Hello,

We are a small company that sells robotics teaching kits through dealers to schools, students and hobbyists. We need a six-axis robot arm that stands on a desk. Students should use it for pick and place, and should also be able to open it and see how a joint works. We expect to sell about 100 a year, and the design will keep changing as lessons come in.

The arm must carry 0.25 kg, gripper included, at full stretch. With the tool pointing straight down it must reach at least 350 mm out from the shoulder's axis. The shoulder should turn at 60° a second and the other joints at 90°. The base must cover at least 300° in all. We would like it to return to a taught point within 2 mm, from whichever side it comes.

One teacher carries it between rooms, so keep it under 4.5 kg. Rooms are dry and reach 30 °C in summer.

It bolts to our bench plate, which has six M6 threads on a 90 mm circle. Grippers fit the ISO 9409-1-50-4-M6 face. Our control box stands beside the arm and supplies 24 V, with at most 90 W for the motors. Its lead ends in a five-pin, single-row Micro-Fit plug with motor supply, logic supply, ground and a CAN pair. The stop button cuts the motor supply but not the logic. When that happens the arm may settle, but the tool must not come down faster than 100 mm/s.

Dealers and school technicians do the repairs. They should be able to open any joint with ordinary hand tools, and we want to replace any broken mechanical part of your design within a week without keeping a stock of it.

Kind regards

## Design

**What the shoulder has to lift**

The shoulder decides this arm, so I start there. I take 150 mm from shoulder to elbow and 135 mm to the first wrist axis. The wrist adds 109 mm along the arm, and the tool face stands 87 mm square to that. With the tool plumb, the reach is 150 + 135 + 109 = 394 mm. With the wrist at its worst angle, the load hangs at 285 + √(109² + 87²) = 424 mm.

There the payload asks 0.25 × 9.81 × 0.424 = 1.0 N m; a gripper that holds it 50 mm beyond the tool face adds 0.1. The four motors beyond the shoulder ask another 2.7 N m. With plastic (prints about two-thirds full), bearings and boards, and the payload at the tool face, I estimate 7.4 N m. Reaching 60°/s in a quarter of a second adds about 1.1, so I design for 8.5 N m, or 8.6 with such a gripper.

Weight far out costs most, so from the shoulder outward the motors shrink. All are NEMA 17 steppers: 60 mm long in the shoulder (0.65 N m, 500 g), 48 mm in base and elbow (0.55 N m, 370 g) and 34 mm in the wrist (0.26 N m, 220 g). Together they weigh 1.9 kg. Six of the largest would weigh 3.0 kg and break the mass limit.

**Thirty-three to one inside a 70 mm barrel**

Without gearing, the shoulder motor is short by a factor of more than ten. A single planetary stage at 33:1 needs a ring 32 times its sun: inside a 57 mm ring, the sun would be 1.8 mm across, on a 5 mm shaft. Two stages would work, but they double the small teeth and the height. I choose a cycloidal reducer, whose toothed zone is only 9.3 mm high. An eccentric swings two discs of 32 lobes inside 33 round teeth. Six fixed pins keep the discs from turning, so the outer cup turns at 1/33 of motor speed.

At 60°/s the shoulder motor runs at 330 rpm. I expect 75% of its holding torque there and 65% efficiency: 0.65 × 0.75 × 33 × 0.65 = 10.46 N m. I set its peak at 10.4, 22% over the need. The 48 mm motor would give 8.8, only 4% over.

At 90°/s the others run at 495 rpm, where I count on half the holding torque. That gives the elbow 5.9 N m against an estimated 4.5. The first wrist joint gets 2.8 against about 1.5, which is a kilogram of wrist at 109 mm plus the payload in its gripper. The base lifts nothing and needs under 2 N m to accelerate.

All six joints share one reducer, so there is one set of small parts to learn and to replace. Two thin bearings, 45 × 58 × 7 and 40 × 52 × 7, carry each link with 19.8 mm between their centres. In the base joint, the outstretched arm loads them with at least 7.4 / 0.0198 = 370 N. A wave spring preloads the pair with about 100 N, which takes out the play inside them, though not the 0.1 mm in the upper ring's sliding seat.

The barrels are Ø70 because the driver board behind each motor reaches 28.04 mm from the axis. A Ø56 bore with corner reliefs clears it and leaves at least 4.4 mm of wall there.

**Which way the elbow faces**

If the elbow motor faced outward, the forearm would run 172 mm to the side of the base's axis. I turn it inward. The forearm then runs 14 mm from that axis and folds back over the base. The price is that the wrist stands out again, so the tool works 109 mm to the side of the base's axis.

**Parts that come off a printer**

There are 18 mechanical shapes of our own, 54 pieces an arm. At 100 arms a year of a changing design, moulds make no sense, and solid aluminium weighs over twice as much as solid PLA. I print everything in PLA except the discs, which are PETG because they are worked hardest, and the eccentrics, which are turned from aluminium. A broken print can be redone in days.

Printing sets the rules for fits. The pressed bearing seats that carry a link have crush ribs, 0.2 mm proud, because a plain printed bore scatters too much for a press fit. The six pin sleeves pass through three separate prints, whose hole patterns never agree exactly. So the inner support alone sets the pattern. In the motor plate, three sleeve feet sit in radial slots, which centre and clock the reducer, and the other three have 0.6 mm of room. The outer support grips the sleeves with ribs.

Each sleeve stands on a brass insert in the plate, so its M3 screw clamps metal only. At 0.5 N m a screw pulls about 830 N. Friction then holds 6 × 830 × 0.2 × 15.25 mm = 15 N m, against 13.9 with the shoulder stalled. That thin margin rests on a guessed friction, which grease lowers. The slots' flanks can't back it up: alone they would bear 910 N on about 7 mm², or 130 MPa, more than PLA stands. Deeper slots or another stop against turning must be worked out before release.

The eccentric is aluminium, and its D bore slides on the motor shaft. At stall, 0.65 N m puts about 650 N on half the shaft's flat, 1.5 × 14.7 mm, or 30 MPa. Printed plastic would creep under that and need epoxy as well, which must be warmed before the joint opens. The bore's play of 0.02 mm lets the joint turn by less than 0.05°.

**Heat, cables and the stop button**

PLA softens not far above 50 °C. The shoulder motor and its driver lose about 5 W holding the arm out and 7 W at the rated 9 N m. A 40 mm fan in the rear cap blows over the board and out through windows and vents. I estimate a 20 K rise at rated torque. The other joints work well below their ratings and have no fan.

The motors fill the middle of every joint, so the cables go round the outside in slack loops, tied at both ends. One cable with a plug at each end runs from board to board, and any one can be changed alone. The loops can catch on things, and among students that means fingers and hair too. Guarding against that is missed so far: each loop needs a spring keeper that draws its slack against the arm. Its pull, its anchor and the cable's path through the whole travel have to be worked out; whether the joints keep their full travel with it is to be tested.

A brake in each joint would add mass where it hurts. Instead, each board shorts its motor's windings when the driver is off. The logic supply stays on, so the joints keep their count. After a full power-down the user lines up the index grooves and confirms the pose.

**Building and opening it**

The reducer is closed on the bench, with the discs meshed in view. It then goes over the motor shaft, and six screws are driven from above. Where the next motor barrel would block the screwdriver, in the base and the first two wrist joints, the reducer has its own housing. The barrel's column is pressed over that afterwards, keyed and held by three screws. The half-tube links have screwed covers, so boards and cables lie open once these are off. The eccentric slides off the motor shaft together with its reducer.

**Against the brief**

- Payload of 0.25 kg at full stretch: to be tested. The margin is about 20% on paper, but motor torque at speed and gear efficiency are estimates.
- Reach with the tool down: met, 394 mm, with the shoulder at the end of its travel.
- Speeds of 60 and 90°/s: to be tested, for the same reason.
- Base travel: to be tested. It is 340° with the cable loop free, and the loop's keeper must leave the 300° asked. The controller refuses the elbow past about 145° and the first wrist joint past about 120°, where wrist and upper arm would meet.
- Return within 2 mm from any side: missed. The pins' play alone is 0.2 / 15.25 rad, or 0.75°. With the teeth it is about 1°, which is 7 mm at 424 mm, and the motor-side encoder cannot see it. The controller therefore approaches every point from one side: it runs past and slowly back while the tool is still clear above the point, which costs a moment per move. On the way down the arm's weight holds the lifting joints to one side; the scatter that remains is to be tested. The upper ring's seat can add 0.1 / 19.8 × 424 = 2.1 mm of rocking where the load changes sides, so it needs a closer fit.
- Mass under 4.5 kg: to be tested. A first estimate, link by link, was 3.6 kg. Adding up all pieces, with the prints about two-thirds full, gives about 4.0; solid prints would bring it to about 4.6.
- Motor supply of 90 W: met on paper, with a limit. Left alone, the six drives can draw 3.75 A × 24 V = 90 W together, and the fan adds 1.2 W. The controller therefore limits the drives to 3.6 A together, which makes 3.6 × 24 + 1.2 = 87.6 W; the speeds with all joints moving are to be tested at that limit.
- Settling after a stop: to be tested. I expect 6°/s at the shoulder, or 44 mm/s at the tool; elbow and wrist may add to that, and the total has to be worked out against the 100 mm/s allowed.
- Rooms at 30 °C: to be tested. Rated torque held for long would bring the shoulder to about 50 °C; holding the payload stays below that.
- Bench and supply plug: met for the bench, with six 6.6 mm holes on a 90 mm circle. The socket is a five-pin, single-row Micro-Fit, but the pin order of the control box's plug is still to be asked.
- Tool face: met in its pattern, though the rim is Ø70 and not the standard's Ø63. If any of the buyer's grippers fits round that rim, which I must ask, the flange has to be redrawn. Whether the printed recess and dowel hole hold the standard's close fits is to be tested.
- Hand tools: missed. Covers, boards and cables need no more, and in the shoulder, elbow and tool joints the reducer comes off once its six screws are out. In the other three a pressed column must be pulled off first, and needs jacking screws. Where these can bear has to be worked out: the barrel blocks the column from above, and the ribs grip it over 15 mm. Opening the reducer itself, for repair or to show students the discs, is open too: ribs still hold its outer support on the sleeves, and it needs a way to be drawn off.
- Parts within a week: not shown yet. Printing and dispatch times have to be added up. For the aluminium eccentric it hangs on the shop that turns it, and is to be tested with a first order.

The model that follows does not yet have the keepers, the jacking screws, the stronger stop against turning in the motor plate, the closer seat for the upper ring or the means to draw off the outer support. The arm should not be released without them.

Two more weak spots remain. The fit of discs and teeth depends on a test print on each printer. The outer support's ribs may bed in under the base joint's load, so I will check the first arm for rocking after a day outstretched.

design.py (build123d, millimetres) builds the pieces and their assembly, and ends with product, the parts list, where each made piece names the folder of its shop programs. Its other words: bodies: what moves as one, the first standing still; joins: how the copies of a body hold; joints: a tree, each at 0 in the pose drawn; couples: gears, screws, belts and cables; cables: drawn only; order: each copy with the way it comes from, and how far; show: about six seconds of the product at work; stands: false if it is held, hung or bolted down; mounted: what a wall, door or bench holds; part_of: the larger machine; carries: the load of its use; yearly: how many are made in a year; spec: the ratings, loads, sizes and flows of such a product; drives: what moves each axis; tools: tool points with their payload. Part 1 of 2:

FILE: design.py
"""Six-axis printed desktop arm: six closed-loop NEMA 17 steppers, each with a 33:1 cycloidal reducer printed into the next link."""

import functools
import math

from build123d import *


# ---------------------------------------------------------------- common sizes
BARREL_D = 70  # every column, cup and barrel
LEAD_IN = 0.4
PRESS = 0.06  # interference of plain printed seats, on the diameter, or half of it where walls are thin; set by a test print, and what sits in them lies between shoulders
RIBS, RIB_D, RIB_H = 9, 1.6, 0.2  # crush ribs take up the printer's scatter in the pressed seats that carry a link
SLIP, SNUG = 0.3, 0.05  # play of a printed spigot, and of the seats that centre motor and reducer on their plate, on the diameter; set by a test print
TICK = (1, 0.5, 5)  # index grooves, in line when a joint stands at the middle of its travel: width, depth, length
M3, M3_HOLE, M3_SINK, M3_HEAD_ROOM = 3, 3.4, 6.8, 6.2
INSERT_D, INSERT_L, SHORT_INSERT_L, INSERT_BOSS_D = 4, 5, 4, 8

# ---------------------------------------------------------------- motor (NEMA 17), in the joint's frame: flange on z = 0, shaft to +z
MOTOR_SIDE, MOTOR_CORNER, MOTOR_SCREWS = 42.3, 4.5, 31
MOTOR_PILOT_D, MOTOR_PILOT_H, MOTOR_THREAD_L = 22, 2, 4.5
SHAFT_D, SHAFT_L, SHAFT_FLAT, SHAFT_FLAT_L = 5, 24, 2, 15
ARM_MOTOR_L = 48  # base and elbow
SHOULDER_MOTOR_L = 60
WRIST_MOTOR_L = 34
MOTOR_CAP_L, ROTOR_D, AIR_GAP = 9, 22, 0.2  # the front cap is tapped through: plate screws take its front half, case screws its rear half
ARM_CASE_SCREW_L, WRIST_CASE_SCREW_L, CASE_COLLAR_L = 50, 35, 2  # with a collar under the head they grip 4.4 and 3.4 in the front cap
SHOULDER_CASE_SCREW_L, SHOULDER_COLLAR_L = 60, 1  # they grip 3.4
MAGNET_D, MAGNET_H = 6, 2.5
MOTOR_SOCKET_OUT, MOTOR_SOCKET_Z = 4, 6  # how far it stands out of the side, and its middle from the back

# ---------------------------------------------------------------- motor plate and the room behind it
PLATE_T, PLATE_HOLE_D, RIM_PCD = 6, 13, 62
MOTOR_SCREW_SUNK = 0.1  # keeps the heads clear of the inner support
SPIGOT_H, SPIGOT_W = 1.5, 26  # four pads that centre the plate in its bore
PIN_INSERT_FLANGE = (5.5, 0.6)  # the pins' inserts go in from behind, and cannot pull through
BORE_D, RELIEF_SIDE, RELIEF_CORNER = 56, 50.5, 8
WINDOW_W, LOOP_WINDOW = 20, (-16, 12)  # the motor lead's window, from the motor's back

# ---------------------------------------------------------------- reducer, in grease that plastics bear; heights from the plate's face
TEETH = 33  # the pins stand still and the cup turns, so this is the ratio; the discs have one lobe less
TOOTH_PCD, TOOTH_D, TOOTH_BLEND, THROW = 57, 3, 0.5, 0.7
PINS, PIN_PCD, PIN_START = 6, 30.5, 30
MESH_PLAY, PIN_PLAY = 0.1, 0.2  # at the lobes' tips and roots (0.06 on the working flanks), and across a pin hole: 1 deg of backlash together; set by a test print, and run in
DISC_EDGE = 0.25  # lead-in of lobes, pin holes, sleeves and posts
# A pin is a sleeve that stands on its insert in the plate, so its screw draws both supports home and then clamps metal only. It runs on through both supports in one length
SLEEVE_D, SLEEVE_BORE, SLEEVE_L, SLEEVE_Z = 5, M3_HOLE, 25, INSERT_L - PLATE_T
# The inner support alone sets the sleeves' pattern; plate and outer support leave it room, on the diameter.
SEAT_ROOM = 0.6  # round the pilot and the sleeves' feet in the plate, where every other seat is a radial slot
SEAT_DEPTH, SEAT_EDGE, SEAT_CONE = 1.4, 0.3, 0.6  # a seat's floor slopes to below the insert's end, and prints without support
PIN_ROOM, PIN_RIBS, PIN_RIB_H = 0.5, 6, 0.3  # round washers and sleeves in the outer support, where crush ribs grip each sleeve as it stands
PIN_SCREW_L, PIN_WASHER = 30, (7, 0.5)
DISC_T, DISC_GAP, COLLAR_T, COLLAR_D = 4, 0.35, 0.6, 12
POCKET_IN, POCKET_OUT, POCKET_W, POCKET_R = 14, 22.5, 11.5, 1.2  # the discs' lightening holes, to their sharp corners
POST_ROOM, POST_R = THROW + SLIP, 0.8  # the outer support stands on the inner one by six posts, which pass these holes with so much room all round
MARK_D, MARK_R, MARK_ANGLE = 2, 24, 6
LOWER_BEARING, UPPER_BEARING = (45, 58, 7), (40, 52, 7)  # 6809 and 6808: bore, outside, width
DISC_BEARING = (10, 15, 4)  # 6700
END_BEARING = (8, 16, 5)  # 688; its journal is 8 so that a disc bearing passes over it
JOINT_GAP, CUP_BORE_D, COVER_SEAT_D = 0.5, 60, 59.4  # the cover's ribs pass the bore freely
FOOT_T, FOOT_D, HUB_BORE_D, HUB_PILOT_H, HUB_NECK_D = 0.8, 48.4, 13, 2.5, 9.6  # inner support
LIP_T, LIP_D, FLANGE_T, FLANGE_D = 2, 46, 1.9, 43.4  # reducer cover and outer support
# A wave spring on the lip preloads both main bearings with 100 N, 70 to 130 N over the prints' scatter
SPRING_D, SPRING_T, SPRING_WAVES, SPRING_H, SPRING_FREE = 51.6, 0.5, 4, 1.5, 2.9
UPPER_PLAY, COVER_CLOSURE = 0.1, 0.15  # the ring that the spring pushes slides in a greased seat; a reducer cover's is wider by what it closes when pressed in
NECK_D, NECK_Z, SHAFT_PLAY = 8, -3.2, 0.01  # the eccentric covers the motor shaft from its pilot up, and slides on it with so much play all round
TEETH_Z = FOOT_T + LOWER_BEARING[2]
DISC_Z = (TEETH_Z + DISC_GAP, TEETH_Z + DISC_GAP + DISC_T + COLLAR_T)
COVER_Z = DISC_Z[1] + DISC_T + DISC_GAP
SPRING_Z = COVER_Z + LIP_T
UPPER_Z = SPRING_Z + SPRING_H
UPPER_TOP = UPPER_Z + UPPER_BEARING[2]
END_Z = COVER_Z + 0.1
PIN_HEAD_Z = SLEEVE_Z + SLEEVE_L
REDUCER_TOP = UPPER_TOP + FLANGE_T

# ---------------------------------------------------------------- reducer housing under a barrel: the reducer is closed in it, and the tee is pressed over it
HOUSING_D, HOUSING_H, HOUSING_CONE, HOUSING_RIB_L = 64, 27, 3, 15
HOUSING_KEY, HOUSING_KEY_Z, HOUSING_KEY_ANGLES = (8, 2.5), 16, (195, 255, 315)  # width, depth
HOUSING_SCREW_Z, HOUSING_SCREW_ANGLES, HOUSING_SCREW_SUNK = 20, (15, 75, 135), 0.2  # on the sides that the arm's weight lifts

# ---------------------------------------------------------------- joint board, in its own frame: parts to +z, motor socket at -y, bus sockets at -x
BOARD_SIDE, BOARD_T, BOARD_R, BOARD_HOLE = 42, 1.6, 4, 3.2
SPACER_D, SPACER_L = 6, 3
# sockets: width, depth, height; plugs: the same, and how far they stand out
LEAD_SOCKET, LEAD_PLUG, LEAD_MOUTH = (15, 7.2, 6), (12.4, 7.5, 4.2, 3), 20.3  # JST XH, 4 pins
BUS_SOCKET, BUS_PLUG, BUS_MOUTH, BUS_APART = (8.4, 8.5, 6.5), (7.4, 11, 5.4, 6), 20.5, 9.5
BUS_PEG_D, BUS_PEG_X = 1.7, 3.2 - BUS_MOUTH  # each bus socket stands on two pegs
FAN_SOCKET, FAN_PLUG, FAN_SOCKET_XY = (4, 4.3, 2.9), (3, 5, 1.7, 1.5), (15, -9)  # JST SH, 2 pins, upright
KEY_W, KEY_H, PLUG_PLAY = 2, 0.5, 0.05
GAP_PAD_SIDE, GAP_PAD_XY = 5, (-3.2, 9.5)  # joins the thermistor to the motor's back

# ---------------------------------------------------------------- harness
LEAD_D, LEAD_PITCH, LEAD_REACH = 1.3, 2.5, 40.5  # the four wires that loop from each motor to its board
BUS_D, CORE_D, THIN_CORE_D, BUS_PITCH = 4, 1.5, 1, 2.5  # bus cable, 2 x 0.5 + 3 x 0.14 mm2, and single cores
TIE_W, TIE_T, TIE_HEAD = 2.5, 1, (3.6, 4.7, 4.4)
BRIDGE_T, TIE_SLOT, SADDLE_L = 3, (1.8, 3.6), 9  # a tie goes round the cable and a printed bridge as wide as it
SADDLE_H = TIE_SLOT[0] + BRIDGE_T

# ---------------------------------------------------------------- base
FOOT_PLATE_D, FOOT_PLATE_T, FOOT_EDGE_R, FOOT_BLEND_R, BASE_H = 110, 10, 3, 3, 70
BOLTS, BOLT_PCD, BOLT_HOLE, BOLT_START, BOLT_L = 6, 90, 6.6, 30, 16  # table face: six M6
INLET_ANGLE, INLET_R, INLET_Z = 60, 61, 3  # the supply socket lies in the flange's rim, its latch outside
INLET_BODY, INLET_PINS, INLET_PITCH = (15.9, 4.4, 17), 5, 3  # Molex Micro-Fit 43640, crimped contacts
INLET_EARS, INLET_EARS_BACK = (21, 1.4), 9  # width and thickness, and how far behind the mouth; they lie in a groove
BUS_WINDOW, BASE_TIE_Z = (22, 17), 56  # window of the bus plugs, and the tie of the cable that rises from it

# ---------------------------------------------------------------- shoulder and wrist housings; z = 0 at the cup's mouth
TEE_AXIS, TEE_FRONT, TEE_REAR = 60.5, 42, 39
TOP_WINDOW_W, TOP_WINDOW_Y, TOP_WINDOW_END = 21, 12, 28
WRIST_WINDOW_Y = -2
PLUG_ROOM = (18, 4)  # under an edge of the window, to draw the bus plugs
SHOULDER_PLUG_ROOM, WRIST_PLUG_ROOM = (TOP_WINDOW_END, 32.5), (WRIST_WINDOW_Y, 32)  # that edge, and the room's height over the axis
COLUMN_BORE_D = 55
TEE_TIE_ANGLE = 60  # saddle of the outgoing cable, from the barrel's top
CAP_D, CAP_T, CAP_SCREWS, LINTEL_T, LINTEL_GAP = 65, 3, 55, 5.5, 46
# The shoulder alone works near its rating: a fan in its cap blows over board and motor, and out through windows and vents
FAN_SIDE, FAN_T, FAN_SCREWS, FAN_HOLE, FAN_BORE, FAN_HUB, FAN_R = 40, 10, 32, 3.5, 37.4, 21, 3.4
FAN_BLADES, FAN_STRUTS, FAN_STRUT, FAN_WIRE, FAN_SCREW_L = 7, 3, 2, 0.9, 20
FAN_SEAT_H, GRILLE_SPOKES, GRILLE_SPOKE_W = 2, 8, 2.4
HOOD_H, HOOD_D = 8.6, 56  # the fan sits in a hood on its cap, clear of the board
HOOD_BOSS_D, HOOD_SCREW_L, HOOD_SCREW_SUNK = 9.4, 12, 2.6
VENTS, VENT_SLOT, VENT_PITCH, VENT_Y = 4, (20, 4.2), 8, -21  # floors and ceilings lie on whole layers

# ---------------------------------------------------------------- upper arm and forearm; z = 0 at the cup's mouth
UPPER_ARM_L = 150
FOREARM_L = 135
RIM_Z, TUBE_D, CHANNEL_D, CHANNEL_BLEND_R = 49, 69, 56, 4
MOTOR_FACE_Z, BARREL_TOP_Z, PASSAGE_D = -7, 68, 43.5
FLOOR_WINDOW, TAIL_SLOT_W, TAIL_SLOT_TOP, TAIL_SLOT_H = (25, 15), 24, 39, 6
FOREARM_SLOT_H = 9  # passes a bus plug
RIM_SCREW_Y, TAIL_SCREW_X, RIM_PILOT_D, RIM_PILOT_L, LUG_T = 31, -32.5, 2.5, 8, 4
TAIL_HOLE_D, TAIL_BOLT_L = 3.2, 20  # the tail's wall is too thin for a thread: its screw goes through to a nut in the slot
COVER_WALL, COVER_TOP_Z, COVER_EDGE_R, BOSS_D, TAB_H = 2.4, 85, 6, 12, 2.5
COVER_TRIM = (12, 22)  # the cover's cheeks end this far from the barrel's axis, at rim and barrel top
UPPER_ARM_TIES = [(91, 50), (91, 78)]  # saddles in the channel: along the link, and degrees up its side
FOREARM_TIES = [(44, 0), (84, -30)]

# ---------------------------------------------------------------- tool end
TOOL_CUP_H, TOOL_PLATE_T, TOOL_SPIGOT_BORE = 29.5, 9, 47.4
TOOL_PCD, TOOL_PILOT_D, TOOL_PILOT_H, TOOL_DOWEL_D = 50, 31.5, 6, 6  # ISO 9409-1-50-4-M6
TOOL_INSERT, TOOL_INSERT_HOLE_L = (6, 8, 6.8), 7.5  # thread, hole that its 8.7 knurl melts into, length

# ---------------------------------------------------------------- pose
BASE_TURN, UPPER_ARM_RISE = 6, 36
ELBOW_BEND = 50
WRIST_LIFT = ELBOW_BEND - UPPER_ARM_RISE  # keeps J5 level and the tool plumb
MIDDLE = [0, 0, 180, 270, 180, 0]  # each cup's angle on its plate at the middle of its travel, which is the park pose
OFF_MIDDLE = [BASE_TURN, UPPER_ARM_RISE - 90, ELBOW_BEND, WRIST_LIFT, 0, 0]
FIXED_TICK = [60, 270, 270, 0, 270, 270]  # where each joint's index groove lies, round its plate
CUP_TICK = [angle - middle for angle, middle in zip(FIXED_TICK, MIDDLE)]

ON_FLOOR = (Align.CENTER, Align.CENTER, Align.MIN)
HANGING = (Align.CENTER, Align.CENTER, Align.MAX)
R = BARREL_D / 2
TEE_MOUNT = Location(Plane((0, -TEE_FRONT, TEE_AXIS), x_dir=(0, 0, 1), z_dir=(0, -1, 0)))
CAP_SEAT = Pos(0, TEE_REAR - CAP_T, TEE_AXIS) * Rot(-90, 0, 0)
BASE_SADDLE = Rot(0, 0, INLET_ANGLE + 90) * Pos(0, -R, BASE_TIE_Z) * Rot(90, 0, 0)
FAN_SEAT = Pos(0, 0, HOOD_H - FAN_SEAT_H - FAN_T) * Rot(0, 0, 90)
INLET_SEAT = Rot(0, 0, INLET_ANGLE + 90) * Pos(0, -INLET_R, INLET_Z) * Rot(90, 0, 0)


def link_mount(length):
    return Location(Plane((length, 0, MOTOR_FACE_Z), x_dir=(-1, 0, 0), z_dir=(0, 0, -1)))


def tee_saddle(motor_l):
    return Pos(0, motor_l - ARM_MOTOR_L, TEE_AXIS) * Rot(0, TEE_TIE_ANGLE, 0) * Pos(0, 0, R)


def polar(radius, angle):
    return radius * math.cos(math.radians(angle)), radius * math.sin(math.radians(angle))


PIN_AT = [polar(PIN_PCD / 2, PIN_START + 360 / PINS * k) for k in range(PINS)]
POCKET_CORNERS = [(POCKET_IN, 0), (POCKET_OUT, -POCKET_W / 2), (POCKET_OUT, POCKET_W / 2)]
RIM_AT = [polar(RIM_PCD / 2, 90 * k) for k in range(4)]
MOTOR_AT = [(x * MOTOR_SCREWS / 2, y * MOTOR_SCREWS / 2) for x in (-1, 1) for y in (-1, 1)]
CAP_AT = [(0, CAP_SCREWS / 2), (0, -CAP_SCREWS / 2)]
FAN_AT = [(x * FAN_SCREWS / 2, y * FAN_SCREWS / 2) for x in (-1, 1) for y in (-1, 1)]
HOUSING_SCREWS = [Rot(0, 0, angle) * Pos(0, 0, HOUSING_SCREW_Z) * Rot(0, 90, 0) for angle in HOUSING_SCREW_ANGLES]
TAIL_AT = [(TAIL_SCREW_X, 0)]
TOOL_RIM_AT = [polar(RIM_PCD / 2, 22.5 + 90 * k) for k in range(4)]
TOOL_AT = [polar(TOOL_PCD / 2, 45 + 90 * k) for k in range(4)]


def lid_screws_at(length):
    return [(length + x, y) for x, y in RIM_AT if x > -1]


def rim_screws_at(length):
    return [(length / 2, RIM_SCREW_Y), (length / 2, -RIM_SCREW_Y)]


def turned(*outline):
    """A body of revolution about z, from (radius, height) corners."""
    with BuildPart() as body:
        with BuildSketch(Plane.XZ):
            Polygon(*outline, align=None)
        revolve(axis=Axis.Z)
    return body.part


def blind_hole(d, depth):
    """A hole down from z = 0, with a lead-in."""
    return turned((0, 0), (0, -depth), (d / 2, -depth), (d / 2, -0.3), (d / 2 + 0.3, 0))


def crush_ribs(d, low, high, in_bore, count=RIBS, proud=RIB_H):
    """Ribs that stand proud of a seat of that diameter, and taper off at both ends."""
    rib, back = RIB_D / 2, (RIB_D / 2 - proud) * (1 if in_bore else -1)
    with BuildPart() as ribs:
        with PolarLocations(d / 2 + back, count):
            add(turned((0, low + 0.5), (rib / 2, low + 0.5), (rib, low + 1.5), (rib, high - 1.5), (rib / 2, high - 0.5), (0, high - 0.5)))
    return ribs.part


def through_hole(d, length, edge):
    """A hole up from z = 0, with a lead-in at both ends."""
    return turned((0, 0), (d / 2 + edge, 0), (d / 2, edge), (d / 2, length - edge), (d / 2 + edge, length), (0, length))


def tick(angle, sense=1):
    """An index groove in a barrel's side, up or down from z = 0."""
    width, depth, length = TICK
    with BuildPart() as groove:
        with Locations(Rot(0, 0, angle) * Pos(R, 0, sense * length / 2)):
            Box(2 * depth, width, length)
    return groove.part


# ================================================================ rooms that the housings share
@functools.cache
def reducer_room(top, with_cover=True):
    """Inside of a cup, from its mouth up: lower bearing seat, ring teeth with a lead-in, and the seat of the reducer cover or the upper bearing's own."""
    seat, tips, teeth, step = LOWER_BEARING[1] / 2, (TOOTH_PCD - TOOTH_D) / 2, TEETH_Z - JOINT_GAP, COVER_Z - JOINT_GAP
    with BuildPart() as room:
        add(turned((0, 0), (seat + LEAD_IN, 0), (seat, LEAD_IN), (seat, teeth), (0, teeth)))
        add(crush_ribs(LOWER_BEARING[1], 0, teeth, in_bore=True), mode=Mode.SUBTRACT)
        with BuildSketch(Plane.XY.offset(teeth)) as ring:
            Circle(TOOTH_PCD / 2)
            with PolarLocations(TOOTH_PCD / 2, TEETH):
                Circle(TOOTH_D / 2, mode=Mode.SUBTRACT)
            fillet([v for v in ring.vertices() if math.hypot(v.X, v.Y) > TOOTH_PCD / 2 - 0.1], TOOTH_BLEND)
        extrude(amount=step - teeth)
        add(turned((0, teeth), (tips + LEAD_IN, teeth), (tips - LEAD_IN, teeth + 2 * LEAD_IN), (0, teeth + 2 * LEAD_IN)))
        if with_cover:
            cover, bore, end = COVER_SEAT_D / 2, CUP_BORE_D / 2, UPPER_TOP - JOINT_GAP
            add(turned((0, step), (cover, step), (cover, end), (bore, end + 1), (bore, top), (0, top)))
        else:
            upper = (UPPER_BEARING[1] + UPPER_PLAY) / 2
            add(turned((0, step), (LIP_D / 2, step), (LIP_D / 2, step + LIP_T), (upper, step + LIP_T), (upper, top - LEAD_IN), (upper + LEAD_IN, top), (0, top)))
    return room.part


@functools.cache
def housing_form(grow=0.0):
    """Outside of a reducer housing, and so the socket in a tee: a cone to stop on, and three keyways that carry the torque."""
    radius, (width, depth) = HOUSING_D / 2, HOUSING_KEY
    with BuildPart() as form:
        add(turned((0, 0), (radius + grow, 0), (radius + grow, HOUSING_H - HOUSING_CONE - grow), (radius - HOUSING_CONE, HOUSING_H), (0, HOUSING_H)))
        for angle in HOUSING_KEY_ANGLES:
            with BuildSketch(Plane.XZ.rotated((0, 0, angle))):
                Polygon((radius + 1, HOUSING_KEY_Z - 1), (radius + 1, HOUSING_H), (radius - depth, HOUSING_H), (radius - depth, HOUSING_KEY_Z + depth), align=None)
            extrude(amount=width / 2, both=True, mode=Mode.SUBTRACT)
    return form.part


@functools.cache
def motor_room(depth, motor_l):
    """Behind a motor plate: the bore with reliefs for the motor's corners, four insert holes in bosses, and the window of the motor lead."""
    with BuildPart() as room:
        with BuildSketch() as section:
            Rectangle(RELIEF_SIDE, RELIEF_SIDE)
            chamfer(section.vertices(), RELIEF_CORNER)
            Circle(BORE_D / 2)
        extrude(amount=-depth)
        add(turned((0, 0), (0, -2 * LEAD_IN), (BORE_D / 2 - LEAD_IN, -2 * LEAD_IN), (BORE_D / 2 + LEAD_IN, 0)))
        with Locations(*RIM_AT):
            add(turned((0, 0), (0, -INSERT_L - 4), (INSERT_D / 2, -INSERT_L - 4), (INSERT_BOSS_D / 2, -INSERT_L - 1.5), (INSERT_BOSS_D / 2, 0)), mode=Mode.SUBTRACT)
            add(blind_hole(INSERT_D, INSERT_L + 1.5))
        with Locations((0, -R, -motor_l - sum(LOOP_WINDOW) / 2)):
            Box(WINDOW_W, R, LOOP_WINDOW[1] - LOOP_WINDOW[0])
    return room.part


@functools.cache
def saddle():  # on a wall at z = 0, for a cable along y
    with BuildPart() as block:
        with Locations((0, 0, SADDLE_H)):
            Box(BUS_D, SADDLE_L, SADDLE_H + 1, align=HANGING)
        Box(BUS_D, TIE_SLOT[1], TIE_SLOT[0], align=ON_FLOOR, mode=Mode.SUBTRACT)
    return block.part


def channel_saddles(ties):
    return [Pos(x, 0, RIM_Z) * Rot(angle, 0, 0) * Pos(0, 0, -CHANNEL_D / 2) * Rot(0, 0, 90) for x, angle in ties]


# ================================================================ printed housings
def make_base():
    with BuildPart() as base:
        with BuildSketch(Plane.XZ) as half:
            Polygon((0, 0), (FOOT_PLATE_D / 2 - LEAD_IN, 0), (FOOT_PLATE_D / 2, LEAD_IN), (FOOT_PLATE_D / 2, FOOT_PLATE_T), (R, FOOT_PLATE_T), (R, BASE_H), (0, BASE_H), align=None)
            step = half.vertices().filter_by(lambda v: abs(v.Y - FOOT_PLATE_T) < 0.01).sort_by(Axis.X)
            fillet(step[1], FOOT_EDGE_R)
            fillet(half.vertices().sort_by_distance(step[0].center())[0], FOOT_BLEND_R)
        revolve(axis=Axis.Z)
        with Locations(INLET_SEAT * Pos(0, -INLET_Z, 0)):  # tunnel of the supply socket and its wires, and the groove of its ears, which the bench closes
            open_below, roof = (Align.CENTER, Align.MIN, Align.MAX), INLET_Z + INLET_BODY[1] / 2
            Box(INLET_BODY[0] + SLIP, roof, INLET_R, align=open_below, mode=Mode.SUBTRACT)
            with Locations((0, 0, SNUG - INLET_EARS_BACK)):
                Box(INLET_EARS[0] + SLIP, roof, INLET_EARS[1] + 2 * SNUG, align=open_below, mode=Mode.SUBTRACT)
        with Locations((0, 0, BASE_H)):
            add(motor_room(BASE_H, ARM_MOTOR_L), mode=Mode.SUBTRACT)
            add(tick(FIXED_TICK[0], -1), mode=Mode.SUBTRACT)
        with Locations((0, -R, FOOT_PLATE_T)):  # the window runs out through the blend
            Box(WINDOW_W, 4 * FOOT_BLEND_R + R / 2, FOOT_BLEND_R, align=ON_FLOOR, mode=Mode.SUBTRACT)
        with Locations((R, 0, FOOT_PLATE_T)):  # window of the bus plugs, and the way of the supply's wires under the board
            Box(R, *BUS_WINDOW, align=ON_FLOOR, mode=Mode.SUBTRACT)
            Box(R, BUS_APART + BUS_PLUG[0], FOOT_PLATE_T, align=(Align.MAX, Align.CENTER, Align.MAX), mode=Mode.SUBTRACT)
        with Locations(BASE_SADDLE):
            add(saddle())
        with Locations((0, 0, FOOT_PLATE_T)):
            with PolarLocations(BOLT_PCD / 2, BOLTS, BOLT_START):
                Cylinder(BOLT_HOLE / 2, FOOT_PLATE_T, align=HANGING, mode=Mode.SUBTRACT)
    return base.part


def tee_housing(n, motor_l, window_y, plug_room_y, plug_room_h, vents=0):
    """A motor barrel on a column, which is pressed over the closed reducer of joint n and screwed to it."""
    socket, bore = HOUSING_D / 2, COLUMN_BORE_D / 2
    cone = socket - HOUSING_CONE
    with BuildPart() as tee:
        Cylinder(R, TEE_AXIS, align=ON_FLOOR, rotation=(0, 0, 90))
        with Locations(TEE_MOUNT):
            Cylinder(R, TEE_FRONT + TEE_REAR, align=HANGING)
        add(housing_form(), mode=Mode.SUBTRACT)
        add(turned((0, 0), (socket + LEAD_IN, 0), (socket - LEAD_IN, 2 * LEAD_IN), (0, 2 * LEAD_IN)), mode=Mode.SUBTRACT)
        add(turned((0, HOUSING_H), (cone, HOUSING_H), (bore, HOUSING_H + cone - bore), (bore, TEE_AXIS), (0, TEE_AXIS)), mode=Mode.SUBTRACT)
        with Locations(*[place * Pos(0, 0, R) for place in HOUSING_SCREWS]):
            CounterSinkHole(M3_HOLE / 2, M3_SINK / 2 + HOUSING_SCREW_SUNK, R - bore, 90)
        add(tick(CUP_TICK[n]), mode=Mode.SUBTRACT)
        with Locations(TEE_MOUNT):
            add(motor_room(TEE_FRONT + TEE_REAR, motor_l), mode=Mode.SUBTRACT)
            add(tick(FIXED_TICK[n + 1], -1), mode=Mode.SUBTRACT)
        with Locations((0, window_y, TEE_AXIS)):
            Box(TOP_WINDOW_W, TOP_WINDOW_END - window_y, R, align=(Align.CENTER, Align.MIN, Align.MIN), mode=Mode.SUBTRACT)
        with Locations((0, plug_room_y, TEE_AXIS)):
            Box(*PLUG_ROOM, plug_room_h, align=ON_FLOOR, mode=Mode.SUBTRACT)
        if vents:
            with BuildSketch(Plane.YZ):
                with Locations((VENT_Y, TEE_AXIS)):
                    with GridLocations(0, VENT_PITCH, 1, vents):
                        SlotOverall(*VENT_SLOT)
            extrude(amount=R + 1, mode=Mode.SUBTRACT)
        with BuildSketch(Plane(CAP_SEAT)):  # two lintels take the cap's inserts
            Circle(CAP_D / 2)
            Rectangle(CAP_D, LINTEL_GAP, mode=Mode.SUBTRACT)
        extrude(amount=-LINTEL_T)
        with Locations(CAP_SEAT):
            with Locations((0, 0, CAP_T)):
                add(blind_hole(CAP_D + SLIP, CAP_T), mode=Mode.SUBTRACT)
            with Locations(*CAP_AT):
                add(blind_hole(INSERT_D, SHORT_INSERT_L + 0.5), mode=Mode.SUBTRACT)
        with Locations(tee_saddle(motor_l)):
            add(saddle())
    return tee.part


def make_shoulder_housing():
    return tee_housing(0, SHOULDER_MOTOR_L, TOP_WINDOW_Y, *SHOULDER_PLUG_ROOM, VENTS)


def make_wrist_housing():
    return tee_housing(3, WRIST_MOTOR_L, WRIST_WINDOW_Y, *WRIST_PLUG_ROOM)


def make_reducer_housing():
    with BuildPart() as housing:
        add(housing_form(PRESS / 4))
        add(crush_ribs(HOUSING_D, 0, HOUSING_RIB_L, in_bore=False))
        add(reducer_room(HOUSING_H, with_cover=False), mode=Mode.SUBTRACT)
        with Locations(*[place * Pos(0, 0, HOUSING_D / 2 + 0.1) for place in HOUSING_SCREWS]):
            add(blind_hole(INSERT_D, SHORT_INSERT_L + 0.7), mode=Mode.SUBTRACT)
    return housing.part


def make_housing_cap():
    with BuildPart() as cap:
        Cylinder(CAP_D / 2, CAP_T, align=ON_FLOOR)
        chamfer(cap.edges().filter_by(GeomType.CIRCLE), LEAD_IN)
        with Locations(*[(x, y, CAP_T) for x, y in CAP_AT]):
            CounterSinkHole(M3_HOLE / 2, M3_SINK / 2, CAP_T, 90)
        with GridLocations(BUS_D + TIE_SLOT[0], 0, 2, 1):
            Box(*TIE_SLOT, CAP_T, align=ON_FLOOR, mode=Mode.SUBTRACT)
    return cap.part


def make_fan_cap():
    rim, top = CAP_D / 2, CAP_T + HOOD_H
    with BuildPart() as cap:
        add(turned((0, 0), (rim - LEAD_IN, 0), (rim, LEAD_IN), (rim, CAP_T), (HOOD_D / 2, top), (0, top)))
        with BuildSketch():
            RectangleRounded(FAN_SIDE + 2 * SLIP, FAN_SIDE + 2 * SLIP, FAN_R)
        extrude(amount=HOOD_H - FAN_SEAT_H, mode=Mode.SUBTRACT)
        chamfer(cap.faces().sort_by(Axis.Z)[0].inner_wires()[0].edges(), LEAD_IN)
        Cylinder(FAN_BORE / 2, HOOD_H, align=ON_FLOOR, mode=Mode.SUBTRACT)
        with BuildSketch(Plane.XY.offset(HOOD_H)):  # grille, and the slots of a cable tie in its hub
            Circle(FAN_BORE / 2)
            Circle(FAN_HUB / 2, mode=Mode.SUBTRACT)
            with PolarLocations(FAN_BORE / 4, GRILLE_SPOKES):
                Rectangle(FAN_BORE / 2 + 1, GRILLE_SPOKE_W, mode=Mode.SUBTRACT)
            with GridLocations(BUS_D + TIE_SLOT[0], 0, 2, 1):
                Rectangle(*TIE_SLOT)
        extrude(amount=CAP_T, mode=Mode.SUBTRACT)
        with Locations(*[(x, y, top) for x, y in CAP_AT]):
            Cylinder(HOOD_BOSS_D / 2, HOOD_H, align=HANGING)
            Hole((M3_SINK + SLIP) / 2, HOOD_SCREW_SUNK)
            with Locations((0, 0, -HOOD_SCREW_SUNK)):
                CounterSinkHole(M3_HOLE / 2, M3_SINK / 2, top, 90)
        with Locations(*[(x, y, top) for x, y in FAN_AT]):
            CounterSinkHole(M3_HOLE / 2, M3_SINK / 2, CAP_T + FAN_SEAT_H, 90)
    return cap.part


def link_shell(n, length, motor_l, ties, slot_h):
    """The reducer cup of joint n, half tube and motor barrel in one print."""
    along = Plane((0, 0, RIM_Z), x_dir=(0, 0, 1), z_dir=(1, 0, 0))
    with BuildPart() as shell:
        with BuildSketch(along):
            Circle(TUBE_D / 2)
            Circle(CHANNEL_D / 2, mode=Mode.SUBTRACT)
            split(bisect_by=Plane.YZ, keep=Keep.BOTTOM)
        extrude(amount=length)
        with BuildPart():
            Cylinder(R, RIM_Z, align=ON_FLOOR, rotation=(0, 0, 180))
            with Locations(along):
                Cylinder(CHANNEL_D / 2, length, align=ON_FLOOR, mode=Mode.SUBTRACT)
        with Locations((length, 0, MOTOR_FACE_Z)):
            Cylinder(R, BARREL_TOP_Z - MOTOR_FACE_Z, align=ON_FLOOR)
        on_both = lambda p: abs(math.hypot(p.Y, p.Z - RIM_Z) - CHANNEL_D / 2) < 0.01 and abs(math.hypot(p.X - length, p.Y) - R) < 0.01
        fillet(shell.edges().filter_by(lambda e: on_both(e @ 0.3) and on_both(e @ 0.6)), CHANNEL_BLEND_R)
        add(reducer_room(RIM_Z), mode=Mode.SUBTRACT)
        add(tick(CUP_TICK[n]), mode=Mode.SUBTRACT)
        with Locations(link_mount(length)):
            add(motor_room(BARREL_TOP_Z - MOTOR_FACE_Z, motor_l), mode=Mode.SUBTRACT)
            add(tick(FIXED_TICK[n + 1], -1), mode=Mode.SUBTRACT)
        with Locations(along.offset(length)):
            Cylinder(PASSAGE_D / 2, R + CHANNEL_BLEND_R, align=HANGING, mode=Mode.SUBTRACT)
        with Locations((length / 2, 0, 0)):
            Box(*FLOOR_WINDOW, RIM_Z, align=ON_FLOOR, mode=Mode.SUBTRACT)
        with Locations((-R, 0, TAIL_SLOT_TOP)):
            Box(R, TAIL_SLOT_W, slot_h, align=HANGING, mode=Mode.SUBTRACT)
        with Locations(*[(x, y, BARREL_TOP_Z) for x, y in lid_screws_at(length)]):
            Cylinder(INSERT_D / 2, INSERT_L + 1.5, align=HANGING, mode=Mode.SUBTRACT)
        with Locations(*[(x, y, RIM_Z) for x, y in rim_screws_at(length)]):
            add(blind_hole(RIM_PILOT_D, RIM_PILOT_L), mode=Mode.SUBTRACT)
        with Locations((TAIL_SCREW_X, 0, RIM_Z)):
            Cylinder(TAIL_HOLE_D / 2, TAIL_BOLT_L - LUG_T + 1, align=HANGING, mode=Mode.SUBTRACT)
        with Locations(*channel_saddles(ties)):
            add(saddle())
    return shell.part


def make_upper_arm_shell():
    return link_shell(1, UPPER_ARM_L, ARM_MOTOR_L, UPPER_ARM_TIES, TAIL_SLOT_H)


def make_forearm_shell():
    return link_shell(2, FOREARM_L, WRIST_MOTOR_L, FOREARM_TIES, FOREARM_SLOT_H)


def cover_form(length, wall):
    """Half a capsule that ends in a round lid over the motor barrel; with a wall, the room inside it."""
    radius = TUBE_D / 2 - wall
    with BuildPart() as form:
        with BuildSketch(Plane.XY.offset(RIM_Z)):
            Circle(radius)
            Rectangle(length, 2 * radius, align=(Align.MIN, Align.CENTER))
            split(bisect_by=Plane.XZ, keep=Keep.BOTTOM)
        revolve(axis=Axis((0, 0, RIM_Z), (1, 0, 0)), revolution_arc=180)
        with BuildPart(Plane((length, 0, RIM_Z))) as lid:
            Cylinder(R - wall, COVER_TOP_Z - RIM_Z - wall, align=ON_FLOOR)
            fillet(lid.edges().group_by(Axis.Z)[-1], COVER_EDGE_R - wall)
    return form.part


def notch(width, spot, outward):
    """A U round a screw, open toward the outside."""
    with BuildSketch(Plane(spot)) as outline:
        Circle(width / 2)
        Rectangle(BOSS_D, width, rotation=outward, align=(Align.MIN, Align.CENTER))
    return outline.sketch


def link_cover(length):
    rim, lid = [(x, y, RIM_Z) for x, y in TAIL_AT + rim_screws_at(length)], [(x, y, BARREL_TOP_Z) for x, y in lid_screws_at(length)]
    screws = list(zip(rim + lid, (180, 90, -90, 0, 90, -90)))
    with BuildPart() as cover:
        add(cover_form(length, 0))
        add(cover_form(length, COVER_WALL), mode=Mode.SUBTRACT)
        with BuildPart():  # screw bosses
            for spot, outward in screws:
                extrude(notch(BOSS_D, spot, outward), R)
            add(cover_form(length, COVER_WALL / 2), mode=Mode.INTERSECT)
        with Locations(rim[0]):
            Cylinder(M3_HEAD_ROOM / 2, LUG_T, align=ON_FLOOR)
        with Locations((length, 0, BARREL_TOP_Z)):
            Cylinder(R + SLIP, RIM_Z, align=HANGING, mode=Mode.SUBTRACT)
        with BuildSketch(Plane.XZ):
            Polygon((length - COVER_TRIM[0], RIM_Z), (length, RIM_Z), (length, BARREL_TOP_Z), (length - COVER_TRIM[1], BARREL_TOP_Z), align=None)
        extrude(amount=R, both=True, mode=Mode.SUBTRACT)
        with BuildSketch(Plane.XY.offset(BARREL_TOP_Z)):  # three tabs centre the lid in the barrel
            with Locations(*lid_screws_at(length)):
                Circle(BOSS_D / 2)
            with Locations((length, 0)):
                Circle((BORE_D - SLIP) / 2, mode=Mode.INTERSECT)
        extrude(amount=-TAB_H)
        for (x, y, z), outward in screws:
            extrude(notch(M3_HEAD_ROOM, (x, y, z + LUG_T), outward), R, mode=Mode.SUBTRACT)
        with Locations(*rim, *lid):
            Cylinder(M3_HOLE / 2, LUG_T, align=ON_FLOOR, mode=Mode.SUBTRACT)
    return cover.part


def make_upper_arm_cover():
    return link_cover(UPPER_ARM_L)


def make_forearm_cover():
    return link_cover(FOREARM_L)


def make_tool_cup():
    with BuildPart() as cup:
        Cylinder(R, TOOL_CUP_H, align=ON_FLOOR)
        add(reducer_room(TOOL_CUP_H, with_cover=False), mode=Mode.SUBTRACT)
        add(tick(CUP_TICK[5]), mode=Mode.SUBTRACT)
        with Locations(*[(x, y, TOOL_CUP_H) for x, y in TOOL_RIM_AT]):
            add(blind_hole(INSERT_D, INSERT_L + 1.5), mode=Mode.SUBTRACT)
    return cup.part


def make_tool_flange():  # ISO 9409-1-50-4-M6
    spigot, reach = (UPPER_BEARING[1] - SLIP) / 2, TOOL_CUP_H - UPPER_TOP
    with BuildPart() as flange:
        add(turned((0, 0), (TOOL_SPIGOT_BORE / 2, 0), (TOOL_SPIGOT_BORE / 2, -reach), (spigot - LEAD_IN, -reach), (spigot, LEAD_IN - reach), (spigot, 0), (R, 0), (R, TOOL_PLATE_T), (0, TOOL_PLATE_T)))
        with Locations((0, 0, TOOL_PLATE_T)):
            add(blind_hole(TOOL_PILOT_D, TOOL_PILOT_H), mode=Mode.SUBTRACT)
            with Locations(*TOOL_AT):
                add(blind_hole(TOOL_INSERT[1], TOOL_INSERT_HOLE_L), mode=Mode.SUBTRACT)
            with Locations((TOOL_PCD / 2, 0)):
                add(blind_hole(TOOL_DOWEL_D, TOOL_PILOT_H), mode=Mode.SUBTRACT)
            with Locations(*TOOL_RIM_AT):
                CounterSinkHole(M3_HOLE / 2, M3_SINK / 2, TOOL_PLATE_T, 90)
    return flange.part


# ================================================================ printed reducer parts
def sleeve_seat(play):
    """The seat of a sleeve's foot, down from z = 0, with a lead-in: SEAT_ROOM along x, and so much play across."""
    with BuildPart() as seat:
        with BuildSketch(Plane.XY.offset(-SEAT_EDGE)) as outline:
            SlotOverall(SLEEVE_D + SEAT_ROOM, SLEEVE_D + play)
        extrude(amount=SEAT_EDGE - SEAT_DEPTH)
        chamfer(seat.edges().group_by(Axis.Z)[0], SEAT_CONE)
        extrude(outline.sketch, amount=SEAT_EDGE, taper=-45)
    return seat.part

def make_motor_plate():
    with BuildPart() as plate:
        Cylinder(R, PLATE_T, align=ON_FLOOR)
        with BuildPart():  # pads beside the motor's flats
            outer = (BORE_D - SLIP) / 2
            add(turned((0, 0), (0, -SPIGOT_H), (outer - LEAD_IN, -SPIGOT_H), (outer, LEAD_IN - SPIGOT_H), (outer, 0)))
            with BuildSketch():
                with PolarLocations(MOTOR_SIDE / 2 + 0.5, 4):
                    Rectangle(R, SPIGOT_W, align=(Align.MIN, Align.CENTER))
                with Locations(*RIM_AT):  # the housing's bosses clock the plate
                    Circle((INSERT_BOSS_D + SLIP) / 2, mode=Mode.SUBTRACT)
            extrude(amount=-SPIGOT_H, mode=Mode.INTERSECT)
        with Locations(Rot(180, 0, 0)):
            add(blind_hole(MOTOR_PILOT_D + SNUG, MOTOR_PILOT_H + 0.3), mode=Mode.SUBTRACT)
            with Locations(*PIN_AT):
                CounterBoreHole(INSERT_D / 2, PIN_INSERT_FLANGE[0] / 2, PIN_INSERT_FLANGE[1], INSERT_L)
        with Locations((0, 0, PLATE_T)):
            Hole(PLATE_HOLE_D / 2, PLATE_T)
            with Locations(*RIM_AT):
                CounterSinkHole(M3_HOLE / 2, M3_SINK / 2, PLATE_T, 90)
            with Locations(*MOTOR_AT):
                CounterSinkHole(M3_HOLE / 2, M3_SINK / 2 + MOTOR_SCREW_SUNK, PLATE_T, 90)
            with PolarLocations(PIN_PCD / 2, PINS // 2, PIN_START):  # three of the sleeves' feet centre and clock the reducer
                add(sleeve_seat(SNUG), mode=Mode.SUBTRACT)
            with Locations(*PIN_AT[1::2]):
                add(sleeve_seat(SEAT_ROOM), mode=Mode.SUBTRACT)
    return plate.part


def lobe_point(t):
    """On the disc's flank, where it passes a ring tooth at t radians. The play comes off the pitch radius, which leaves least of it on the working flanks."""
    pitch, swing = TOOTH_PCD / 2 - MESH_PLAY, TEETH * t
    centre = Vector(pitch * math.cos(t) - THROW * math.cos(swing), pitch * math.sin(t) - THROW * math.sin(swing))
    outward = Vector(pitch * math.cos(t) - THROW * TEETH * math.cos(swing), pitch * math.sin(t) - THROW * TEETH * math.sin(swing))
    return centre - outward.normalized() * TOOTH_D / 2


def make_cycloidal_disc():
    """The lobes stand a quarter pitch off the holes, so the same disc runs on the upper throw turned over, with its marks one pin further clockwise."""
    lobes, arcs = TEETH - 1, 8
    points = [lobe_point(math.pi * k / (lobes * arcs)).rotate(Axis.Z, 90 / lobes) for k in range(2 * arcs * lobes + 1)]
    outline = Face(Wire([Edge.make_three_point_arc(*points[k:k + 3]) for k in range(0, len(points) - 1, 2)]))
    with BuildSketch() as pocket:
        Polygon(*POCKET_CORNERS, align=None)
        fillet(pocket.vertices(), POCKET_R)
    with BuildPart() as disc:
        with BuildSketch():
            add(outline)
            with PolarLocations(0, PINS, PIN_START + 180 / PINS):
                add(pocket.sketch, mode=Mode.SUBTRACT)
            with Locations(*[polar(MARK_R, PIN_START + a) for a in (-MARK_ANGLE, MARK_ANGLE)]):
                Circle(MARK_D / 2, mode=Mode.SUBTRACT)
        extrude(amount=DISC_T)
        land = (TOOTH_PCD - TOOTH_D) / 2 + THROW - MESH_PLAY - DISC_EDGE
        add(turned((0, 0), (land, 0), (land + 1, 1), (land + 1, DISC_T - 1), (land, DISC_T), (0, DISC_T)), mode=Mode.INTERSECT)
        with Locations(*PIN_AT):
            add(through_hole(SLEEVE_D + 2 * THROW + PIN_PLAY, DISC_T, DISC_EDGE), mode=Mode.SUBTRACT)
        add(through_hole(DISC_BEARING[1] - PRESS, DISC_T, DISC_EDGE), mode=Mode.SUBTRACT)
    return disc.part


def make_eccentric_shaft():
    """A neck, two throws with a collar between them, and a journal, turned from aluminium to a light press in the bearings. The D bore runs through, so that a wire can cut it.
    It slides on the motor shaft and carries the stall torque on the flat; a wider round bore clears the shaft below its flat.
    The end bearing keeps the eccentric in the reducer when that comes off."""
    cam, journal, end = DISC_BEARING[0] / 2, END_BEARING[0] / 2, END_Z + END_BEARING[2]
    flat, edge = SHAFT_L - PLATE_T - SHAFT_FLAT_L + SLIP, 0.15
    bore = SHAFT_D / 2 + SHAFT_PLAY
    wide = bore + 0.1
    with BuildPart() as shaft:
        add(turned((0, NECK_Z), (NECK_D / 2 - LEAD_IN, NECK_Z), (NECK_D / 2, NECK_Z + LEAD_IN), (NECK_D / 2, DISC_Z[0]), (0, DISC_Z[0])))
        with Locations((0, -THROW)):
            add(turned((0, DISC_Z[0]), (cam - edge, DISC_Z[0]), (cam, DISC_Z[0] + edge), (cam, DISC_Z[0] + DISC_T), (0, DISC_Z[0] + DISC_T)))
        with Locations((0, 0, DISC_Z[1])):
            Cylinder(COLLAR_D / 2, COLLAR_T, align=HANGING)
        with Locations((0, THROW)):
            add(turned((0, DISC_Z[1]), (cam, DISC_Z[1]), (cam, END_Z - edge), (cam - edge, END_Z), (0, END_Z)))
        add(turned((0, END_Z), (journal, END_Z), (journal, end - LEAD_IN), (journal - LEAD_IN, end), (0, end)))
        with BuildSketch():
            Circle(bore)
            with Locations((0, SHAFT_FLAT + SHAFT_PLAY)):
                Rectangle(SHAFT_D, SHAFT_D, align=(Align.CENTER, Align.MIN), mode=Mode.SUBTRACT)
        extrude(amount=R, both=True, mode=Mode.SUBTRACT)
        add(turned((0, NECK_Z), (wide + 0.3, NECK_Z), (wide, NECK_Z + 0.3), (wide, flat), (0, flat)), mode=Mode.SUBTRACT)
    return shaft.part


def make_inner_support():
    hub, pilot, bore, neck = LOWER_BEARING[0] / 2, (PLATE_HOLE_D - SEAT_ROOM) / 2, HUB_BORE_D / 2, HUB_NECK_D / 2
    with BuildPart() as support:
        add(turned((neck, -HUB_PILOT_H), (pilot - LEAD_IN, -HUB_PILOT_H), (pilot, LEAD_IN - HUB_PILOT_H), (pilot, 0), (FOOT_D / 2, 0), (FOOT_D / 2, FOOT_T), (hub, FOOT_T),
                   (hub, TEETH_Z - LEAD_IN), (hub - LEAD_IN, TEETH_Z), (bore, TEETH_Z), (bore, TEETH_Z - 1), (neck, TEETH_Z - 2 - bore + neck)))
        add(crush_ribs(LOWER_BEARING[0], FOOT_T, TEETH_Z, in_bore=False))
        with Locations(*PIN_AT):
            add(through_hole(SLEEVE_D - PRESS / 2, TEETH_Z, DISC_EDGE), mode=Mode.SUBTRACT)
    return support.part


def make_outer_support():
    hub, seat, under = UPPER_BEARING[0] / 2, (END_BEARING[1] - PRESS) / 2, UPPER_TOP
    with BuildSketch() as post:
        Polygon(*POCKET_CORNERS, align=None)
        offset(amount=-POST_ROOM)
        Circle(hub - LEAD_IN, mode=Mode.INTERSECT)
        fillet(post.vertices(), POST_R)
    with BuildPart() as pin_hole:  # its ribs rise from the mouth and run through to the washer
        add(blind_hole(SLEEVE_D + PIN_ROOM, PIN_HEAD_Z - COVER_Z))
        add(crush_ribs(SLEEVE_D + PIN_ROOM, COVER_Z - REDUCER_TOP, 0.5, in_bore=True, count=PIN_RIBS, proud=PIN_RIB_H), mode=Mode.SUBTRACT)
    with BuildPart() as support:
        add(turned((seat + LEAD_IN, COVER_Z), (hub - LEAD_IN, COVER_Z), (hub, COVER_Z + LEAD_IN), (hub, under), (FLANGE_D / 2, under), (FLANGE_D / 2, REDUCER_TOP),
                   (seat - 1.2, REDUCER_TOP), (seat - 1.2, END_Z + END_BEARING[2]), (seat, END_Z + END_BEARING[2]), (seat, COVER_Z + LEAD_IN)))
        with BuildSketch(Plane.XY.offset(TEETH_Z)):
            with PolarLocations(0, PINS, PIN_START + 180 / PINS):
                add(post.sketch)
        extrude(amount=COVER_Z - TEETH_Z)
        chamfer(support.edges().group_by(Axis.Z)[0], DISC_EDGE)
        add(crush_ribs(UPPER_BEARING[0], UPPER_Z, under, in_bore=False))
        with Locations(*[(x, y, REDUCER_TOP) for x, y in PIN_AT]):
            Hole((PIN_WASHER[0] + PIN_ROOM) / 2, REDUCER_TOP - PIN_HEAD_Z)
        with Locations(*[Pos(x, y, COVER_Z) * Rot(180, 0, 0) for x, y in PIN_AT]):
            add(pin_hole.part, mode=Mode.SUBTRACT)
    return support.part


def make_reducer_cover():  # closes the teeth in and carries the upper bearing
    outer, seat, top = (COVER_SEAT_D + PRESS / 2) / 2, (UPPER_BEARING[1] + UPPER_PLAY + COVER_CLOSURE) / 2, UPPER_TOP
    with BuildPart() as cover:
        add(turned((LIP_D / 2, COVER_Z), (outer - LEAD_IN, COVER_Z), (outer, COVER_Z + LEAD_IN), (outer, top), (seat + LEAD_IN, top), (seat, top - LEAD_IN), (seat, SPRING_Z), (LIP_D / 2, SPRING_Z)))
        add(crush_ribs(COVER_SEAT_D, COVER_Z, top, in_bore=False))
    return cover.part


def make_joint_board():
    with BuildPart() as board:
        with BuildSketch():
            RectangleRounded(BOARD_SIDE, BOARD_SIDE, BOARD_R)
            with Locations(*MOTOR_AT):
                Circle(BOARD_HOLE / 2, mode=Mode.SUBTRACT)
            with Locations(*[(BUS_PEG_X, side * BUS_APART / 2 + peg * BUS_PITCH) for side in (-1, 1) for peg in (-1, 1)]):
                Circle(BUS_PEG_D / 2, mode=Mode.SUBTRACT)
        extrude(amount=BOARD_T)
    return board.part


# ================================================================ bought parts
def plug_shape(size, play=0.0):
    """A keyed plug whose wires leave at y = 0 toward -y."""
    width, depth, height, _ = size
    with BuildPart() as plug:
        with BuildSketch(Plane.XZ):
            Rectangle(width + 2 * play, height + 2 * play)
            with Locations((0, height / 2)):
                Rectangle(KEY_W + 2 * play, 2 * (KEY_H + play))
        extrude(amount=-depth)
    return plug.part


def socket_shape(size, plug):
    """A socket that stands on z = 0, its mouth at y = 0."""
    with BuildPart() as socket:
        Box(*size, align=(Align.CENTER, Align.MIN, Align.MIN))
        with Locations((0, -plug[3], size[2] / 2)):
            add(plug_shape(plug, PLUG_PLAY), mode=Mode.SUBTRACT)
    return socket.part


def motor_case(length):
    with BuildPart() as case:
        with BuildSketch() as square:
            Rectangle(MOTOR_SIDE, MOTOR_SIDE)
            chamfer(square.vertices(), MOTOR_CORNER)
        extrude(amount=-length)
        Cylinder(MOTOR_PILOT_D / 2, MOTOR_PILOT_H, align=ON_FLOOR)
        with Locations((0, -MOTOR_SIDE / 2 - MOTOR_SOCKET_OUT, MOTOR_SOCKET_Z - length)):
            Box(LEAD_SOCKET[0], MOTOR_SOCKET_OUT, LEAD_SOCKET[2], align=(Align.CENTER, Align.MIN, Align.CENTER))
            with Locations((0, -LEAD_PLUG[3])):
                add(plug_shape(LEAD_PLUG, PLUG_PLAY), mode=Mode.SUBTRACT)
        bore, rotor, back = SHAFT_D / 2 + 0.05, ROTOR_D / 2 + AIR_GAP, MAGNET_H + 0.5 - length
        add(turned((0, MOTOR_PILOT_H), (0, -length), (MAGNET_D / 2 + 1.5, -length), (MAGNET_D / 2 + 1.5, back), (bore, back), (bore, MOTOR_CAP_L - length), (rotor, MOTOR_CAP_L - length),
                   (rotor, -MOTOR_CAP_L), (bore, -MOTOR_CAP_L), (bore, MOTOR_PILOT_H)), mode=Mode.SUBTRACT)
        with Locations(*MOTOR_AT):
            Cylinder(M3 / 2, MOTOR_CAP_L, align=HANGING, mode=Mode.SUBTRACT)
            with Locations((0, 0, -MOTOR_CAP_L)):
                Cylinder(M3_HOLE / 2, length, align=HANGING, mode=Mode.SUBTRACT)
    return case.part


def motor_rotor(length):
    shaft, core, front, back = SHAFT_D / 2, ROTOR_D / 2, -MOTOR_CAP_L - 0.1, MOTOR_CAP_L + 0.1 - length
    with BuildPart() as rotor:
        add(turned((0, MAGNET_H - length), (shaft, MAGNET_H - length), (shaft, back), (core, back), (core, front), (shaft, front), (shaft, SHAFT_L - 0.3), (shaft - 0.3, SHAFT_L), (0, SHAFT_L)))
        with Locations((0, SHAFT_FLAT, SHAFT_L)):
            Box(SHAFT_D, SHAFT_D, SHAFT_FLAT_L, align=(Align.CENTER, Align.MIN, Align.MAX), mode=Mode.SUBTRACT)
    return rotor.part


def inner_ring(bore, outside, width):
    a, b, edge = bore / 2, bore / 2 + 0.16 * (outside - bore), 0.15
    return turned((a + edge, 0), (b, 0), (b, width), (a + edge, width), (a, width - edge), (a, edge))


def outer_ring(bore, outside, width):
    a, b, c, edge, sunk = bore / 2 + 0.16 * (outside - bore) + 0.05, outside / 2 - 0.13 * (outside - bore), outside / 2, 0.15, 0.3
    return turned((a, sunk), (b, sunk), (b, 0), (c - edge, 0), (c, edge), (c, width - edge), (c - edge, width), (b, width), (b, width - sunk), (a, width - sunk))


def tube(outside, bore, low, high):
    return turned((bore / 2, low), (outside / 2, low), (outside / 2, high), (bore / 2, high))


def cap_screw(d, length):  # ISO 4762
    head, key = {3: (5.5, 2.5), 6: (10, 5)}[d]
    with BuildPart() as screw:
        add(turned((0, -length), (0.38 * d, -length), (d / 2, 0.12 * d - length), (d / 2, 0), (head / 2, 0), (head / 2, 0.92 * d), (head / 2 - 0.08 * d, d), (0, d)))
        with BuildSketch(Plane.XY.offset(d)):
            RegularPolygon(key / 2, 6, major_radius=False)
        extrude(amount=-0.55 * d, mode=Mode.SUBTRACT)
    return screw.part


def make_pin_screw():  # ISO 4762 with a captive ISO 7089 washer, whose underside is z = 0
    with BuildPart() as screw:
        with Locations((0, 0, PIN_WASHER[1])):
            add(cap_screw(M3, PIN_SCREW_L))
        Cylinder(PIN_WASHER[0] / 2, PIN_WASHER[1], align=ON_FLOOR)
    return screw.part


def make_pin_sleeve():
    bore, outer = SLEEVE_BORE / 2, SLEEVE_D / 2
    return turned((bore, 0), (outer - DISC_EDGE, 0), (outer, DISC_EDGE), (outer, SLEEVE_L - DISC_EDGE), (outer - DISC_EDGE, SLEEVE_L), (bore, SLEEVE_L))


def make_pin_insert():
    flange, thick = PIN_INSERT_FLANGE[0] / 2, PIN_INSERT_FLANGE[1]
    return turned((M3 / 2, 0), (M3 / 2, -INSERT_L), (INSERT_D / 2, -INSERT_L), (INSERT_D / 2, -thick), (flange, -thick), (flange, 0))


def make_wave_spring():  # at its working height
    rise, steps = (SPRING_H - SPRING_T) / 2, 12 * SPRING_WAVES
    angles = [360 * k / steps for k in range(steps)]
    rims = [Edge.make_spline([(*polar(d / 2, a), rise + polar(rise, SPRING_WAVES * a)[0]) for a in angles], periodic=True) for d in (LIP_D, SPRING_D)]
    with BuildPart() as spring:
        extrude(Face.make_surface_from_curves(*rims), amount=SPRING_T, dir=(0, 0, 1))
    return spring.part


def make_gap_pad():  # as squeezed
    with BuildPart() as pad:
        Box(GAP_PAD_SIDE, GAP_PAD_SIDE, SPACER_L, align=ON_FLOOR)
    return pad.part


def make_fan_frame():  # the air leaves at z = 0, and the leads at -y
    with BuildPart() as frame:
        with BuildSketch():
            RectangleRounded(FAN_SIDE, FAN_SIDE, FAN_R)
            Circle(FAN_BORE / 2, mode=Mode.SUBTRACT)
            with Locations(*FAN_AT):
                Circle(FAN_HOLE / 2, mode=Mode.SUBTRACT)
        extrude(amount=FAN_T)
        with BuildSketch():
            Circle(FAN_HUB / 2)
            with PolarLocations(0, FAN_STRUTS, -90):
                Rectangle(FAN_BORE / 2 + 0.5, 2 * FAN_STRUT, align=(Align.MIN, Align.CENTER))
        extrude(amount=FAN_STRUT)
    return frame.part


def make_fan_rotor():
    low, high, span = FAN_STRUT + 0.4, FAN_T - 0.5, (FAN_BORE - FAN_HUB) / 2
    with BuildPart() as rotor:
        add(turned((0, low), (FAN_HUB / 2, low), (FAN_HUB / 2, high), (0, high)))
        with Locations((0, 0, (low + high) / 2)):
            with PolarLocations((FAN_HUB + span) / 2 - 1, FAN_BLADES):
                Box(span, span, 0.8, rotation=(40, 0, 0))
    return rotor.part


def sunk_screw(length):  # ISO 10642 M3
    head, key = 6.72, 2
    with BuildPart() as screw:
        add(turned((0, -length), (1.2, -length), (M3 / 2, 0.3 - length), (M3 / 2, (M3 - head) / 2), (head / 2, 0), (0, 0)))
        with BuildSketch():
            RegularPolygon(key / 2, 6, major_radius=False, rotation=30)
        extrude(amount=-1.3, mode=Mode.SUBTRACT)
    return screw.part


def make_cable_tie():  # drawn tight round a cable that lies along y on a bridge whose top is z = 0
    with BuildPart() as tie:
        with BuildSketch(Plane.XZ):
            for grow, mode in ((TIE_T, Mode.ADD), (0, Mode.SUBTRACT)):
                with Locations((0, BUS_D / 2)):
                    Circle(BUS_D / 2 + grow, mode=mode)
                    Rectangle(BUS_D + 2 * grow, BUS_D / 2 + BRIDGE_T + grow, align=(Align.CENTER, Align.MAX), mode=mode)
        extrude(amount=TIE_W / 2, both=True)
        with Locations((BUS_D / 2 + TIE_T / 2, 0, 0.5)):
            Box(*TIE_HEAD, align=(Align.MIN, Align.CENTER, Align.MIN))
    return tie.part


def make_supply_socket():  # Molex Micro-Fit 43640, its mouth at z = 0; the ears are one plain rib
    width, height, length = INLET_BODY
    with BuildPart() as socket:
        Box(width, height, length, align=HANGING)
        with Locations((0, 0, -INLET_EARS_BACK)):
            Box(INLET_EARS[0], height, INLET_EARS[1], align=HANGING)
        with Locations((0, height / 2, -2)):  # catch for the plug's latch
            Box(KEY_W, 2.8, 2, align=HANGING)
        with GridLocations(INLET_PITCH, 0, INLET_PINS, 1):
            Box(INLET_PITCH - 0.4, INLET_PITCH - 0.4, 7, align=HANGING, mode=Mode.SUBTRACT)
    return socket.part


def lock_nut():  # ISO 10511 M3
    with BuildPart() as nut:
        with BuildSketch():
            RegularPolygon(2.75, 6, major_radius=False, rotation=30)
        extrude(amount=2.4)
        add(turned((0, 2.4), (2.6, 2.4), (2.6, 3.6), (2.2, 4), (0, 4)))
        Cylinder(M3 / 2, 4, align=ON_FLOOR, mode=Mode.SUBTRACT)
    return nut.part
